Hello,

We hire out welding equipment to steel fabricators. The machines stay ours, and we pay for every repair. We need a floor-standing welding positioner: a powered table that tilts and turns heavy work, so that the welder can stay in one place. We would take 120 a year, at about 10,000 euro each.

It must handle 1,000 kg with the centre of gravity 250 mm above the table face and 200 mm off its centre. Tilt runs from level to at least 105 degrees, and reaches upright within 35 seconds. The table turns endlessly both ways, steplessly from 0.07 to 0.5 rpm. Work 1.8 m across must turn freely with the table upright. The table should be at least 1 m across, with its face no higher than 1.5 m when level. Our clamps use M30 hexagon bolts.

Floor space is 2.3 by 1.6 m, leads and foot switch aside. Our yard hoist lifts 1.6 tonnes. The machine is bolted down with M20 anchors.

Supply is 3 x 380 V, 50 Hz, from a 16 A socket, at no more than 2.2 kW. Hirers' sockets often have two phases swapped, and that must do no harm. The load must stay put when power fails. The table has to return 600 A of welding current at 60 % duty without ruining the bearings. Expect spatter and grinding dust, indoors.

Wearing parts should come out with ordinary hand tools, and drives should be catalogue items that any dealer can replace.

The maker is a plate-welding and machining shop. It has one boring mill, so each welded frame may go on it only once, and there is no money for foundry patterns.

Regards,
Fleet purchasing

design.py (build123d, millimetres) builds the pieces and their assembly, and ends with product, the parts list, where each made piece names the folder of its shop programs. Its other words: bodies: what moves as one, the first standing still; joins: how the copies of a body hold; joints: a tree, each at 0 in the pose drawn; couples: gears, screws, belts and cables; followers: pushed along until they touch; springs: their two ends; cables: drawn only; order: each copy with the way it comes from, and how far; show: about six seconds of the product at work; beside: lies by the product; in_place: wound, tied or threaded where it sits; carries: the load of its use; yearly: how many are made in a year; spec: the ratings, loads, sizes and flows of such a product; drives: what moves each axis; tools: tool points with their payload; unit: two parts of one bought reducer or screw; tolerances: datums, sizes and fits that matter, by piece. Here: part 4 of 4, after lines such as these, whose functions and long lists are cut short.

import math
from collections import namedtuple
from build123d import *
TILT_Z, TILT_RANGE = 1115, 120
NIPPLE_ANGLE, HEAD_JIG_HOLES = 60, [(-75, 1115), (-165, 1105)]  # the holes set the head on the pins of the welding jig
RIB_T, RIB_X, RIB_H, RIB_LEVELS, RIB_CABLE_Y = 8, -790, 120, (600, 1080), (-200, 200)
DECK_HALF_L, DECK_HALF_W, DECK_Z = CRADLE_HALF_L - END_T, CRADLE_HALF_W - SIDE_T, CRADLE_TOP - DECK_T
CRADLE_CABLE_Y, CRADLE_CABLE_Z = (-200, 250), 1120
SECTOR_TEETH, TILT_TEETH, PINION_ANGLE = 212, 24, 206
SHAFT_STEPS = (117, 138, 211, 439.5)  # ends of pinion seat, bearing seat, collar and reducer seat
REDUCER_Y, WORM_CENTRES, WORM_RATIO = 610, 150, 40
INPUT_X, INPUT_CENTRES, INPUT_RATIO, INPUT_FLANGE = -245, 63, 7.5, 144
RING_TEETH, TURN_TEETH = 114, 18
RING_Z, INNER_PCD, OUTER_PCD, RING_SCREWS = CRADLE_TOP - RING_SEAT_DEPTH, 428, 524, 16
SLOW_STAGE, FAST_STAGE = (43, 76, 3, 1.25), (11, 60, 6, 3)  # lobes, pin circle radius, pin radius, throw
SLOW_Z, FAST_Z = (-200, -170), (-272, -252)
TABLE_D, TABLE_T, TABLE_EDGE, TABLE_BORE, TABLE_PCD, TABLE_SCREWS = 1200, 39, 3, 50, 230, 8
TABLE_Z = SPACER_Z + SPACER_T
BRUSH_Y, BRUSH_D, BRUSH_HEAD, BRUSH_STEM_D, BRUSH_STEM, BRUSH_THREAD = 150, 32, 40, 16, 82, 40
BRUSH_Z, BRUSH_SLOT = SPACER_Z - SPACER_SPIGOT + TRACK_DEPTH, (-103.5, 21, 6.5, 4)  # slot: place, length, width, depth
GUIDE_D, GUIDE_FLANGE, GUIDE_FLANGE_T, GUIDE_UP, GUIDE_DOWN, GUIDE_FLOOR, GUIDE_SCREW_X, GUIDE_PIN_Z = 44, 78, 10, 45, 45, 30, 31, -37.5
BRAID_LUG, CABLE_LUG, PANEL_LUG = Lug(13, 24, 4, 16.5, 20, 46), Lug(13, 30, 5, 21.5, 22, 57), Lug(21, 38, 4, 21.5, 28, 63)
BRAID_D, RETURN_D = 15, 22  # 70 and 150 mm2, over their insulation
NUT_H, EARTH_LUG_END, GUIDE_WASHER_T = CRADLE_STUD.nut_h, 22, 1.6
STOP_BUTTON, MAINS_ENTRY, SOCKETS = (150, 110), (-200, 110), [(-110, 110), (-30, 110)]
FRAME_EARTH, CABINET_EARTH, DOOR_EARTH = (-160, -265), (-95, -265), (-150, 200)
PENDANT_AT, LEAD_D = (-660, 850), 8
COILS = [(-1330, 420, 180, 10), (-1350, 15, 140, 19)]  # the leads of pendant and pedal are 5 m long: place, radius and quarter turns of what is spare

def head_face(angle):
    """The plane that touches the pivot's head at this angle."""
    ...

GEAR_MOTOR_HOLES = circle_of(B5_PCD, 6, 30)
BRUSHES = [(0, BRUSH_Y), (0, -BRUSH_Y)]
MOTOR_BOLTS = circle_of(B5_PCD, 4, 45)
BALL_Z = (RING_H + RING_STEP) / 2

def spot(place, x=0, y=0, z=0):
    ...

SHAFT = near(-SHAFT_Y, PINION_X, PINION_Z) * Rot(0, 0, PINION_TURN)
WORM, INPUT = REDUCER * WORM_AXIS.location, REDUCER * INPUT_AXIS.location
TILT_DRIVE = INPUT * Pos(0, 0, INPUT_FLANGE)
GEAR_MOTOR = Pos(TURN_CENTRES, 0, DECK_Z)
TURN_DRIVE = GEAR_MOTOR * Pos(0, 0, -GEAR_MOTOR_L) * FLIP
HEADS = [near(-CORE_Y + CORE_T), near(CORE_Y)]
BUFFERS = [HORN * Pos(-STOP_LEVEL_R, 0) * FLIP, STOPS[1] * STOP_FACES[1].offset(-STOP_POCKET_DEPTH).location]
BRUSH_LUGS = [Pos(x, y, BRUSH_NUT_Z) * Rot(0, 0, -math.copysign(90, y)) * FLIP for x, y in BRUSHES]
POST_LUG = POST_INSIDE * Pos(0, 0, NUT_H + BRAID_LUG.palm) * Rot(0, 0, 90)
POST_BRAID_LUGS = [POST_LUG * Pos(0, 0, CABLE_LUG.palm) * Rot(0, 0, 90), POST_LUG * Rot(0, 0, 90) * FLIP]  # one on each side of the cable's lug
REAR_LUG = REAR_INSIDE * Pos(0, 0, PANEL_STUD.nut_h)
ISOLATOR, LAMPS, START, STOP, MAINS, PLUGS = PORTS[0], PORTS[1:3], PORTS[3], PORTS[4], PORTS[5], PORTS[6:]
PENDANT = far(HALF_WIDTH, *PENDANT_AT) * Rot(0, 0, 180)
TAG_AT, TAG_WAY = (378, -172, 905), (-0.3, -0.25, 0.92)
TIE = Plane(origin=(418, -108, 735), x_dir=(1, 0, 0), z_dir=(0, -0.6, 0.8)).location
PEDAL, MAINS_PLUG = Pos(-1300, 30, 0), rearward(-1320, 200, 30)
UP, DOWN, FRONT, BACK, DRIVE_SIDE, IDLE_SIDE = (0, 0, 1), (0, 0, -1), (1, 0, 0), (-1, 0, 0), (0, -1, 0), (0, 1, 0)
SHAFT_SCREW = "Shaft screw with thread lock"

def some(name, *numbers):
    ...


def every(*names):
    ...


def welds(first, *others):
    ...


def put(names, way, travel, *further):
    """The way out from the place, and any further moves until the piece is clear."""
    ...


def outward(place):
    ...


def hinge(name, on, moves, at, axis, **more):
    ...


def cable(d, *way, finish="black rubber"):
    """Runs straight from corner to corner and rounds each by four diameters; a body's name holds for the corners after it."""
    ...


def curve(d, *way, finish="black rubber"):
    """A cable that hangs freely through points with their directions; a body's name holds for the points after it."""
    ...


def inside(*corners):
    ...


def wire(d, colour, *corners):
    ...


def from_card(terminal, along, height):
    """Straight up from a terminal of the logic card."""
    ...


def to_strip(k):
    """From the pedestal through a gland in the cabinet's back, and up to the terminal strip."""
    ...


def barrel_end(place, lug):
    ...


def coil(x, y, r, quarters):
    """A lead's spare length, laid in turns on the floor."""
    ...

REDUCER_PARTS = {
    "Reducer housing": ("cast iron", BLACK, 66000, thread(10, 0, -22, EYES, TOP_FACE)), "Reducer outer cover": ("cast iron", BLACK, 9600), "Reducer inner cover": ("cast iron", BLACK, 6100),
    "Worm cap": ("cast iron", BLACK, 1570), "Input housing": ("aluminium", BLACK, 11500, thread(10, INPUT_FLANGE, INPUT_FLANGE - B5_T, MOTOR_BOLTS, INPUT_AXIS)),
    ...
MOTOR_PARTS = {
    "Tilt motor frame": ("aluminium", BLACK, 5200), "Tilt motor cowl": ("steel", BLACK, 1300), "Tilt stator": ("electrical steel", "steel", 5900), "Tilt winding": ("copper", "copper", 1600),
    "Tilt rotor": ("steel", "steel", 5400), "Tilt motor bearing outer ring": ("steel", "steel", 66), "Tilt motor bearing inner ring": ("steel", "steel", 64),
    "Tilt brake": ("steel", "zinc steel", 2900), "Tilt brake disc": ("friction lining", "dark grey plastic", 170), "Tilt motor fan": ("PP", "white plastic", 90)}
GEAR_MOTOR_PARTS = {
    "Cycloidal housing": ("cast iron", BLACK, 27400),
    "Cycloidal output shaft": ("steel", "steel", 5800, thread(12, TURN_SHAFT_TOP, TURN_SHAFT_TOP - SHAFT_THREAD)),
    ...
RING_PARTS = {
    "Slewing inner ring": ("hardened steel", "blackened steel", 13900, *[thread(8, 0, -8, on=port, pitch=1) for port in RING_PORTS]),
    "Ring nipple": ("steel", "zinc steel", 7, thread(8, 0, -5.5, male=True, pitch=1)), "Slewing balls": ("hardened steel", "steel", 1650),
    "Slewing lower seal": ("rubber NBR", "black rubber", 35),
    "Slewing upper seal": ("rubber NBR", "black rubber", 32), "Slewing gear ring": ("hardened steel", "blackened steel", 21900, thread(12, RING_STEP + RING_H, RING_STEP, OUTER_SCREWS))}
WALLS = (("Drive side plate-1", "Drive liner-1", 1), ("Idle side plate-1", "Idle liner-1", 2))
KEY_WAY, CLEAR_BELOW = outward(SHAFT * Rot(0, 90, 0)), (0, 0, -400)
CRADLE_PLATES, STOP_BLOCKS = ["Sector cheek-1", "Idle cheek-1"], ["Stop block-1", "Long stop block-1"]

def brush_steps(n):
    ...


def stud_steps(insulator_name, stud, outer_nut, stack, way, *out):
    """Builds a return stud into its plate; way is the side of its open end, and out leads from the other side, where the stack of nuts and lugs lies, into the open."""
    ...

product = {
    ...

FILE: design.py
    # The screws of cradle, sector, table and drives are set in thread lock.
    "joins": [  # the welds are fillets without a drawn bead
        *[join for plate, liner, n in WALLS for sheet in (plate, liner)
          for join in welds(sheet, f"Pivot head-{n}", f"Top bar-{n}", f"Front bar-{n}", f"Slant bar-{n}", f"Foot pad-{n}", f"Foot pad-{n + 2}", "Rear panel-1")],
        *[join for plate, liner, n in WALLS for join in welds(plate, f"Lifting lug-{n}", f"Lifting disc-{n}", STOP_BLOCKS[n - 1]) + welds(liner, "Front panel-1", *every("Inner rib"), STOP_BLOCKS[n - 1])
          + welds(f"Leg-{n}", plate, f"Front bar-{n}", "Front panel-1", f"Foot pad-{n + 2}", f"Foot pad-{n + 4}", f"Nose cap-{n}", "Cross member-1")],
        *welds("Drive side plate-1", *every("Reducer pad", "Bearing boss")), *welds("Drive liner-1", "Bearing boss-1"),
        *welds("Deck-1", *CRADLE_PLATES, *every("Cradle end", "Cradle rib", "Deck pad")), *welds("Cradle end-1", "Stud bracket-1", "Striker-1"),
        *welds("Idle cheek-1", "Striker-1"),
        *[join for n, cheek in enumerate(CRADLE_PLATES, 1) for join in welds(cheek, *every("Cradle end", "Cradle rib"), f"Trunnion boss-{n}")],
        *[[f"Pivot bush-{n}", f"Pivot head-{n}", "press"] for n in (1, 2)], ["Pivot cap-1", "Drive side plate-1", "press"],
        *[[dowel, "Sector-1", "press"] for dowel in every("Sector dowel")],  # m6 pins, driven into reamed holes with retaining compound
        ["Support bearing inner ring-1", "Pinion shaft-1", "press"],
        ["Earth stud-1", "Cabinet-1", "press"], ["Earth stud-2", "Cabinet door-1", "press"],  # self-clinching
        *[[pin, "Cabinet-1", "press"] for pin in every("Hinge pin")],
        ["Circlip-1", "Bearing boss-1", "snap"], ["Pendant-1", "Idle side plate-1", "magnet"]],

    "joints": [
        hinge("tilt", "frame", "cradle", (0, 0, TILT_Z), IDLE_SIDE, range=[0, TILT_RANGE]),
        hinge("rotation", "cradle", "table", (0, 0, RING_Z + BALL_Z), UP),
        hinge("tilt pinion", "frame", "tilt pinion", spot(SHAFT, z=SHAFT_STEPS[1]), IDLE_SIDE),
        hinge("worm", "frame", "worm", spot(WORM), FRONT),
        hinge("tilt rotor", "frame", "tilt rotor", spot(TILT_DRIVE), UP),
        hinge("rotation pinion", "cradle", "rotation pinion", spot(GEAR_MOTOR), UP),
        hinge("middle shaft", "cradle", "middle shaft", spot(GEAR_MOTOR, z=-220), UP),
        hinge("rotation rotor", "cradle", "rotation rotor", spot(TURN_DRIVE), UP),
        hinge("slow disc", "middle shaft", "slow disc", spot(GEAR_MOTOR, SLOW_STAGE[3], 0, SLOW_Z[0]), UP),
        hinge("fast disc", "rotation rotor", "fast disc", spot(GEAR_MOTOR, FAST_STAGE[3], 0, FAST_Z[0]), UP),
        # The table spacer ends a new brush's stroke; a worn one rises up to 11 further, to the end of its slot
        *[{"name": body, "type": "slide", "on": "cradle", "moves": body, "at": (x, y, BRUSH_Z), "axis": UP, "range": [-4, 0]} for body, (x, y) in zip(("first brush", "second brush"), BRUSHES)]],
    "couples": [
        {"follows": "tilt pinion", "drive": "tilt", "ratio": -SECTOR_TEETH / TILT_TEETH, "between": ["Tilt pinion-1", "Sector-1"]},
        {"follows": "worm", "drive": "tilt pinion", "ratio": WORM_RATIO, "between": ["Worm-1", "Worm wheel-1"], "unit": True},
        {"follows": "tilt rotor", "drive": "worm", "ratio": INPUT_RATIO, "between": ["Input worm-1", "Input wheel-1"], "unit": True},
        {"follows": "rotation pinion", "drive": "rotation", "ratio": -RING_TEETH / TURN_TEETH, "between": ["Rotation pinion-1", "Slewing gear ring-1"]},
        {"follows": "middle shaft", "drive": "rotation pinion", "ratio": -SLOW_STAGE[0], "between": ["Cycloidal middle shaft-1", "Cycloidal output shaft-1"], "unit": True},
        {"follows": "slow disc", "drive": "rotation pinion", "ratio": SLOW_STAGE[0] + 1, "between": ["Slow cycloid disc-1", "Cycloidal output shaft-1"], "unit": True},
        {"follows": "rotation rotor", "drive": "middle shaft", "ratio": -FAST_STAGE[0], "between": ["Rotation rotor-1", "Cycloidal middle shaft-1"], "unit": True},
        {"follows": "fast disc", "drive": "middle shaft", "ratio": FAST_STAGE[0] + 1, "between": ["Fast cycloid disc-1", "Cycloidal middle shaft-1"], "unit": True}],
    "followers": [{"joint": body, "between": [f"Brush-{n}", "Table spacer-1"], "toward": 1} for n, body in enumerate(("first brush", "second brush"), 1)],
    "springs": [{"copy": f"Brush spring-{n}", "from": ["cradle", (x, y, DECK_Z - GUIDE_FLOOR)], "to": [body, (x, y, BRUSH_Z - BRUSH_HEAD)]}
                for n, body, (x, y) in zip((1, 2), ("first brush", "second brush"), BRUSHES)],
    # The tilt motor runs straight off the mains. Its peak is where the current relay trips; the stops are sized for its stall, 17,500 N m.
    # The inverter's torque limit guards the rotation gearing.
    "drives": [{"joint": "tilt", "by": ["Tilt stator-1", "Tilt rotor-1"], "rated": 7000, "peak": 14000, "speed": 3.2, "brake": True},
               {"joint": "rotation", "by": ["Rotation stator-1", "Rotation rotor-1"], "rated": 2800, "peak": 4200, "speed": 3, "brake": True}],
    "tools": [{"on": "Table-1", "at": (200, 0, TABLE_Z + TABLE_T), "payload_kg": 1000}],  # the rated load's centre lies 250 above this point, as under "loads"
    "carries": [{"on": ["Table-1"], "newtons": 9810}],
    "beside": ["Foot switch-1", "Mains plug-1"],
    # Supply rails
    #   3 x 380 V, 16 A: plug, terminal strip, isolator, main contactor, two motor breakers. Earth wires go from the strip to frame, cabinet and door, and in each motor's cable.
    #   220 V, 0.45 A: fused control transformer, behind the isolator.   24 V, 2.5 A: power supply; logic card with its own fuse, contactor coils, lamps, switches.
    # Tilt motor, 2.9 A (15 A starting), and its brake: second breaker, two reversing contactors that lock each other out, current relay, cable of 12 (7 x 1.5 mm2).
    # Rotation motor, 2 A: first breaker, inverter, cable of 10 (4 x 1.5 mm2). Its brake: the inverter's relay, cable of 8. Both fans ride on their rotors.
    # Limit switches, 10 mA each: inputs of the logic card, which lets only the other direction's contactor close.
    # Pendant, by its socket and the strip: 24 V, tilt up, tilt down, run (in parallel with the pedal) and reverse go to the card, which gives the inverter forward or reverse;
    #   the speed potentiometer's three cores go on, screened, to the inverter's analogue input; its stop button's two cores lie in the stop chain.
    # Stop chain: 24 V, phase relay, current relay, cabinet's stop button, strip, pendant's stop button, strip, start button (bridged by the main contactor's own contact), coil.
    #   When it opens, both motors lose their supply and both brakes close. So nothing starts on a socket with its phases swapped, and a tilt that is driven against a stop is cut off.
    # Welding return, 600 A at 60 % duty: table spacer, brushes, a slack braid of 70 mm2 from each to the cradle's stud, cable of 150 mm2 clamped on both sides of its loop,
    #   M20 stud on the rear panel. The braids lie on the front rib when the table is tilted: each wears a silicone and glass sleeve from lug to lug.
    #   Brushes, braids and studs are insulated, so no current crosses a bearing, unless a hirer earths the welding set's return elsewhere.
    "cables": [
        curve(12, ((-867, -726, 1025), DRIVE_SIDE), ((-864, -774, 975), DOWN), ((-790, -776, 903), FRONT), ((-728, -776, 897), FRONT), ((-678, -726, 895), IDLE_SIDE),
              ((-678, -400, 895), IDLE_SIDE), ((-800, -240, 800), (-0.7, 0.5, -0.5)), ((-920, -180, 620), DOWN), *to_strip(4)),
        cable(6, (-883, -673, 1094), (-883, -673, 1064)),
        curve(10, ((-198.6, -462, 689), DRIVE_SIDE), ((-198.6, -478, 689), DRIVE_SIDE), ((-245, -522, 668), (-0.9, 0, -0.45)), ((-330, -505, 632), (-1, 0.25, -0.25)), ((-410, -484, 623), BACK),
              ((-600, -484, 630), (-1, 0, 0.1)), ((-790, -484, 660), BACK), ((-900, -545, 660), BACK), ((-940, -505, 660), IDLE_SIDE), ((-940, -380, 660), IDLE_SIDE),
              ((-900, -145, 590), DOWN), *to_strip(3)),
        curve(6, ((-270.8, -437, 774.6), DRIVE_SIDE), ((-289.5, -456, 771), (-0.98, 0, -0.2)), ((-480, -450, 735), BACK), ((-675, -450, 735), BACK), ((-700, -425, 735), IDLE_SIDE),
              ((-700, -350, 735), IDLE_SIDE), ((-860, -110, 640), DOWN), *to_strip(2)),
        curve(10, "cradle", ((424, -50, 708), DRIVE_SIDE), (spot(TIE), outward(TIE)), (TAG_AT, TAG_WAY), ((150, -206, CRADLE_CABLE_Z), BACK),
              ((60, -206, CRADLE_CABLE_Z), BACK), ((0, -206, 1060), DOWN), "frame", ((-620, -206, 600), BACK), ((-820, -206, 600), BACK), *to_strip(1)),
        curve(8, "cradle", ((426, -38, 606), DRIVE_SIDE), ((416, -78, 655), (-0.2, -0.25, 0.95)), (spot(TIE, -9.2), outward(TIE)), ((362, -190, 895), (-0.35, -0.25, 0.9)),
              ((150, -194, CRADLE_CABLE_Z), BACK), ((60, -194, CRADLE_CABLE_Z), BACK), ((0, -194, 1060), DOWN), "frame", ((-620, -194, 600), BACK), ((-820, -194, 600), BACK), *to_strip(0)),
        curve(BRAID_D, "first brush", (barrel_end(BRUSH_LUGS[0], BRAID_LUG), DRIVE_SIDE), "cradle", ((50, 36, 1072), (0.85, -0.25, -0.45)), ((160, 62, 1064), (0.8, 0.5, 0.35)),
              (barrel_end(POST_BRAID_LUGS[0], BRAID_LUG), FRONT)),
        curve(BRAID_D, "second brush", (barrel_end(BRUSH_LUGS[1], BRAID_LUG), IDLE_SIDE), "cradle", ((48, -28, 1070), (0.7, 0.45, -0.55)), ((155, 45, 1038), (0.8, 0.6, 0.1)),
              (barrel_end(POST_BRAID_LUGS[1], BRAID_LUG), FRONT)),
        curve(RETURN_D, "cradle", (barrel_end(POST_LUG, CABLE_LUG), IDLE_SIDE), ((309, CRADLE_CABLE_Y[1], CRADLE_CABLE_Z), BACK), ((65, CRADLE_CABLE_Y[1], CRADLE_CABLE_Z), BACK),
              ((-10, CRADLE_CABLE_Y[1], 1045), DOWN), "frame", ((-620, RIB_CABLE_Y[1], 600), BACK), ((-850, RIB_CABLE_Y[1], 600), BACK), ((-1000, 270, 440), DOWN),
              (barrel_end(REAR_LUG, PANEL_LUG), DOWN)),
        cable(12, spot(MAINS_PLUG), spot(MAINS)[:2] + (30,), *inside((-200, -260, 110), (-180, -215, 42), (-180, -170, 42))),
        curve(LEAD_D, (spot(PEDAL, z=18), FRONT), ((-1255, 80, 8), IDLE_SIDE), *coil(*COILS[1]), ((-1190, 70, 160), UP), (spot(PLUGS[1], z=110), UP), (spot(PLUGS[1], z=52), UP)),
        curve(LEAD_D, (spot(PENDANT, 0, -100, 28), DOWN), ((-660, 520, 250), DOWN), ((-800, 600, LEAD_D / 2), BACK), *coil(*COILS[0]), (spot(PLUGS[0], z=200), UP), (spot(PLUGS[0], z=52), UP)),
        *[wire(6, "grey", (x, -280, 110), (x, -245, 110), (x, -215, 42), (x, -170, 42)) for x, _ in SOCKETS],
        *[wire(4, "green", (x + EARTH_LUG_END, y, 5.5), (x + 40, y, 5.5), (x + 40, y, 42), (x + 40, -170, 42)) for x, y in (FRAME_EARTH, CABINET_EARTH)],
        wire(4, "green", (DOOR_EARTH[0] - EARTH_LUG_END, DOOR_EARTH[1], 200.5), (-215, 200, 200.5), (-215, -110, 170), (-172, -137, 110), (-172, -137, 50)),  # runs by the hinges
        wire(7, "black", (-180, -130, 42), (-180, -100, 42), (222, -100, 42), (222, 200, 42), (222, 200, 106)),  # strip to isolator
        wire(6, "black", (193, 212, 135), (160, 212, 135), (92, 233, 135), (92, 233, 82)),  # isolator to main contactor
        wire(6, "black", (90, 160, 60), (90, 130, 60), (-77, 130, 60), (-77, 275, 60), (-170, 275, 60), (-170, 245, 60)),  # main contactor to the breakers
        wire(6, "black", (-155, 238, 73), (-155, 238, 125), (-100, 238, 125), (-100, 238, 73)),
        wire(6, "black", (-170, 155, 60), (-170, 95, 60)),  # first breaker, inverter, strip
        wire(7, "black", (-155, -55, 70), (-155, -62, 70), (-155, -143, 90), (-155, -137, 50)),
        wire(6, "black", (-115, 155, 40), (-115, 125, 40), (-40, 125, 40), (-40, 160, 40)),  # second breaker, reversing contactors, current relay, strip
        wire(6, "black", (-45, 233, 82), (-45, 233, 130), (15, 233, 130), (15, 233, 82)),
        wire(4, "blue", (-34, 167, 81), (-34, 167, 125), (3, 167, 125), (3, 167, 81)),  # each coil is fed through the other contactor's break contact
        wire(6, "black", (10, 160, 40), (10, 115, 40), (151, 115, 40), (151, 155, 40)),
        wire(6, "black", (169, 155, 40), (169, 90, 40), (85, 90, 40), (85, -70, 40), (85, -137, 90), (85, -137, 50)),
        wire(4, "black", (193, 200, 120), (132.5, 200, 120), (132.5, 238, 120), (132.5, 238, 67)),  # isolator to phase relay
        wire(4, "red", (193, 188, 122), (170, 188, 122), (100, 100, 122), (-22, 55, 122), (-22, 55, 82)),  # isolator, transformer, power supply
        wire(4, "red", (0, -22, 60), (0, -60, 60), (45, -60, 60), (45, -30, 60)),
        wire(4, "blue", *from_card("J1", 0, 70), (112, 92, 70), (60, 92, 70), (60, 70, 70)),  # 24 V to the card; card to coils, inverter and strip
        wire(4, "blue", *from_card("J3", 0, 78), (161, 140, 78), (30, 140, 78), (30, 160, 78)),
        wire(4, "blue", *from_card("J5", 2.5, 90), (194.5, 112, 90), (-125, 112, 90), (-125, 95, 90)),
        *[wire(6, "blue", *from_card(name, along, 85), (x, -137, 85), (x, -137, 50)) for name, along, x in (("J2", 0, 117), ("J4", 2.5, 176.5))],
        wire(5, "grey", (-100, -137, 50), (-100, -137, 150), (-116.4, -48, 150), (-116.4, -48, 112)),  # speed potentiometer: strip to inverter
        wire(4, "blue", (70, 63, 97), (70, 63, 135), (117.5, 162, 135), (117.5, 162, 67)),  # stop chain: 24 V to phase relay
        wire(4, "blue", (132.5, 162, 67), (132.5, 162, 98), (167.5, 162, 98), (167.5, 162, 67)),  # to current relay
        wire(4, "blue", (152.5, 162, 67), (152.5, 162, 110), (150, 253, 110)),  # to the cabinet's stop button
        wire(4, "blue", (160, 275, 125), (160, 275, 170), (142, -137, 170), (142, -137, 50)),  # to the strip, and so through the pendant's stop button
        wire(4, "blue", (153, -137, 50), (153, -137, 180), (225, 50, 180), (225, 50, 145)),  # from the strip to the start button
        wire(4, "blue", (203, 50, 130), (175, 50, 130), (175, 128, 110), (80, 128, 110), (80, 167, 110), (80, 167, 82)),  # to the main contactor's coil and holding contact
        wire(4, "blue", (210, 110, 100), (130, 110, 100), (100, 40, 100), (75, 40, 100)),  # lamps: supply, drives on
        wire(4, "blue", (210, 110, 150), (150, 110, 150), (58, 167, 150), (58, 167, 82))],
    "order": [
        {"put": some("Foot pad", 1, 2, 3, 4, 5, 6)}, put([plate for plate, _, _ in WALLS], UP, 100),
        *[put(f"{name}-{n}", way, 100) for n, way in ((1, IDLE_SIDE), (2, DRIVE_SIDE)) for name in ("Front bar", "Slant bar", "Pivot head", "Top bar")],
        put(STOP_BLOCKS[0], IDLE_SIDE, 100), put(STOP_BLOCKS[1], DRIVE_SIDE, 100),
        put("Bearing boss-1", DRIVE_SIDE, 100), put("Drive liner-1", IDLE_SIDE, 150), put("Idle liner-1", DRIVE_SIDE, 200), put("Rear panel-1", BACK, 50), put("Front panel-1", FRONT, 200),
        *[put(rib, UP, 700) for rib in every("Inner rib")], put(every("Leg"), FRONT, 100), put("Cross member-1", UP, 150), put(every("Nose cap"), FRONT, 150),
        put(every("Reducer pad") + ["Lifting lug-1", "Lifting disc-1"], DRIVE_SIDE, 50), put(["Lifting lug-2", "Lifting disc-2"], IDLE_SIDE, 50),
        # The pedestal is bored and faced in one clamping on the boring mill, and painted; a draw bolt pulls the bushes in.
        put("Pivot bush-1", DRIVE_SIDE, 60), put("Pivot bush-2", IDLE_SIDE, 60), put("Pivot cap-1", DRIVE_SIDE, 30), put("Disc plug-1", DRIVE_SIDE, 30), put("Disc plug-2", IDLE_SIDE, 30),
        put(some("Bush screw", 1, 2), UP, 30), put(some("Grease nipple", 1, 2), outward(HEADS[0] * head_face(NIPPLE_ANGLE).location), 20), put(some("Chin plug", 1, 2), FRONT, 20),
        put("Buffer-2", outward(BUFFERS[1]), 70),
        put("Limit switch-1", IDLE_SIDE, 50), put("Long limit switch-1", DRIVE_SIDE, 30), put(some("Switch nut", 1, 2), IDLE_SIDE, 20), put("Switch guard-1", DRIVE_SIDE, 50),
        put(some("Cable gland", 1, 2), DRIVE_SIDE, 20),
        put(some("Grommet", 3, 4), FRONT, 20), put(["Motor cable clamp-2", "Return cable clamp-2"], BACK, 20, (0, 0, 600)), put(some("Clamp screw", 3, 4, 7, 8), BACK, 40, (0, 0, 600)),
        *stud_steps("Panel insulator", "Panel stud-1", "Panel stud nut-3", ["Panel stud nut-1", "Panel lug-1", "Panel stud nut-2"], BACK),
        put("Panel stud nut-4", BACK, 60),  # takes the welding set's return lead
        put(every("Support bearing outer ring", "Support bearing inner ring"), DRIVE_SIDE, 100), put("Circlip-1", DRIVE_SIDE, 80), put("Pinion shaft-1", DRIVE_SIDE, 200),
        put("Pinion spacer-1", IDLE_SIDE, 130), put("Tilt pinion key-1", KEY_WAY, 12, (0, 150, 0)), put("Reducer key-1", KEY_WAY, 12, (0, -250, 0)),
        put("Tilt pinion-1", IDLE_SIDE, 120), put("Shaft washer-1", IDLE_SIDE, 20), put(some(SHAFT_SCREW, 1), IDLE_SIDE, 40),
        {"group": "cradle", "steps": [
            {"put": ["Deck-1"]}, put("Sector cheek-1", DRIVE_SIDE, 50), put("Idle cheek-1", IDLE_SIDE, 50), put(every("Cradle rib"), DOWN, 300), put("Cradle end-1", FRONT, 50),
            put("Cradle end-2", BACK, 50), put("Trunnion boss-1", DRIVE_SIDE, 60), put("Trunnion boss-2", IDLE_SIDE, 60), put(every("Deck pad"), UP, 20), put("Stud bracket-1", DOWN, 150),
            put("Striker-1", DOWN, 40),  # then the cradle is bored and faced in one clamping, and painted
            put(every("Deck plug"), UP, 30), put(some("Grommet", 1, 2), FRONT, 20), put(["Motor cable clamp-1", "Return cable clamp-1"], FRONT, 20, CLEAR_BELOW),
            put(some("Clamp screw", 1, 2, 5, 6), FRONT, 40, CLEAR_BELOW),
            *stud_steps("Stud insulator", "Return stud-1", "Terminal nut-1", ["Lug nut-5", "Braid lug-4", "Cable lug-1", "Braid lug-3", "Lug nut-6"], DOWN, (-100, 0, 0), (0, 0, -300)),
            put(every(*GEAR_MOTOR_PARTS), DOWN, 350),
            *[put(f"Gear motor screw-{n}", DOWN, 40, (0, math.copysign(160, y), 0), CLEAR_BELOW) for n, (_, y) in enumerate(GEAR_MOTOR_HOLES, 1)],
            put("Rotation pinion key-1", FRONT, 12), put("Rotation pinion-1", UP, 80),
            put("Pinion washer-1", UP, 20), put(some(SHAFT_SCREW, 3), UP, 40),
            put("Sector-1", DRIVE_SIDE, 70), put(every("Sector screw"), IDLE_SIDE, 50), put(every("Sector dowel"), DRIVE_SIDE, 70),
            put(every("Limit cam"), DRIVE_SIDE, 20), put(every("Cam screw"), DRIVE_SIDE, 30)]},
        put("Thrust washer-1", IDLE_SIDE, 60), put("Thrust washer-2", DRIVE_SIDE, 60),  # grease holds them until the cradle is in
        {"put": ["@cradle"], "path": [[60, 0, 35], [500, 0, 300]]}, put(every("Thrust shim"), UP, 160),
        put("Trunnion-1", IDLE_SIDE, 150, CLEAR_BELOW), put("Trunnion-2", DRIVE_SIDE, 150, CLEAR_BELOW),
        put(some("Trunnion screw", 1, 2, 3, 4), IDLE_SIDE, 40, CLEAR_BELOW), put(some("Trunnion screw", 5, 6, 7, 8), DRIVE_SIDE, 40, CLEAR_BELOW),
        {"group": "stop", "steps": [{"put": ["Stop plate-1"]}, put("Buffer-1", DOWN, 45), put("Buffer nut-1", UP, 20)]}, put("@stop", UP, 120), put(every("Stop plate screw"), UP, 100),
        put(every(*REDUCER_PARTS), DRIVE_SIDE, 300), put(every("Reducer foot screw"), DRIVE_SIDE, 60), put("Shaft washer-2", DRIVE_SIDE, 20), put(some(SHAFT_SCREW, 2), DRIVE_SIDE, 40),
        put(every("Eye bolt"), UP, 30), put(every(*MOTOR_PARTS), UP, 80),
        *[put(f"Motor bolt-{n}", UP, 26, (round(x / 2), round(y / 2), 0), (0, 0, 400)) for n, (x, y) in enumerate(MOTOR_BOLTS, 1)],
        put(every(*RING_PARTS), UP, 80), put(every("Ring screw"), UP, 60),
        put("Table spacer-1", UP, 50), put(every("Spacer screw"), UP, 50), put("Centre bush-1", UP, 40),
        put("Table-1", UP, 80), put(every("Table screw"), UP, 70),
        *[step for n in (1, 2) for step in ({"group": f"brush {n}", "steps": brush_steps(n)}, put(f"@brush {n}", DOWN, 350))], put(every("Guide washer"), DOWN, 350),
        put(every("Guide screw"), DOWN, 350),
        *[put(some(*step), DOWN, 350) for step in (("Lug nut", 1, 3), ("Braid lug", 1, 2), ("Lug nut", 2, 4))],
        put(every("Dial hub", "Pointer"), IDLE_SIDE, 40), put("Dial-1", IDLE_SIDE, 20), put(every("Dial screw", "Pointer screw"), IDLE_SIDE, 40),
        {"group": "cabinet", "steps": [{"put": ["Cabinet-1"]}, put(["Earth stud-1"] + some("Cable gland", 4, 5, 6, 7, 8), FRONT, 30), put(some("Gland nut", 2, 3, 4, 5, 6), BACK, 220)]},
        put("@cabinet", BACK, 50), put(every("Spacer sleeve") + some("Earth lock washer", 1, 2), BACK, 220), put(some("Earth lug", 1, 2), BACK, 220),
        put(["Earth screw-1", "Earth nut-1"], BACK, 220),
        {"group": "switchgear", "steps": [
            {"put": ["Mounting plate-1"]}, put(every("Motor breaker", "Contactor", "Phase relay", "Current relay", "Inverter", "Control transformer", "Power supply", "Terminal strip", "Card standoff"), BACK, 30),
            put(every("Device screw", "Logic card"), BACK, 150), put(every("Card screw"), BACK, 20)]},
        put("@switchgear", BACK, 15, (0, 10, 0), (-220, 0, 0)), put(every("Cabinet screw"), BACK, 220),
        put(every("Isolator handle", "Start button", "Signal lamp"), DRIVE_SIDE, 50), put("Emergency stop button-1", UP, 30),
        put("Contact block-1", DOWN, 25, (-150, 0, 0)), put(["Isolator-1", "Contact block-2"] + some("Panel nut", 1, 2), IDLE_SIDE, 40, (-150, 0, 0)),
        put("Cable gland-3", DOWN, 20), *[put([f"Control socket-{n}", f"Control plug-{n}"], DOWN, 30) for n in (1, 2)], put(["Gland nut-1"] + some("Panel nut", 3, 4), UP, 25, (-150, 0, 0)),
        {"group": "door", "steps": [{"put": every("Cabinet door", "Door gasket")}, put("Earth stud-2", BACK, 30),
                                    *[put(name, FRONT, 30) for name in ("Earth lock washer-3", "Earth lug-3", "Earth nut-2")]]},
        put("@door", BACK, 40), put(every("Hinge pin"), UP, 60), put(every("Door screw"), BACK, 20), put("Pendant-1", IDLE_SIDE, 30), put(every("Foot switch", "Mains plug"), UP, 50),
        put("Cable tag-1", FRONT, 200), {"put": ["Cable tie-1"], "in_place": "tied"},
        put("Top cover-1", UP, 10), put(every("Cover screw"), UP, 20)],
    "show": [{"move": {"tilt": 45, "rotation": 30}, "seconds": 1.2}, {"move": {"rotation": 210}, "seconds": 1.6, "steady": True}, {"move": {"tilt": 120, "rotation": 270}, "seconds": 1.4},
             {"move": {"tilt": 0, "rotation": 360}, "seconds": 1.8}],
    "spec": {"grams": 1400000,
             "volts": 380, "watts": 2200, "loads": [{"joint": "tilt", "newton_metres": 5600}, {"joint": "rotation", "newton_metres": 2000}]},
    "tolerances": {"together": [["Sector cheek", "Sector"]]},  # the spigot centres the sector; screwed down on it, the sector is the jig for the cheek's dowel holes
}
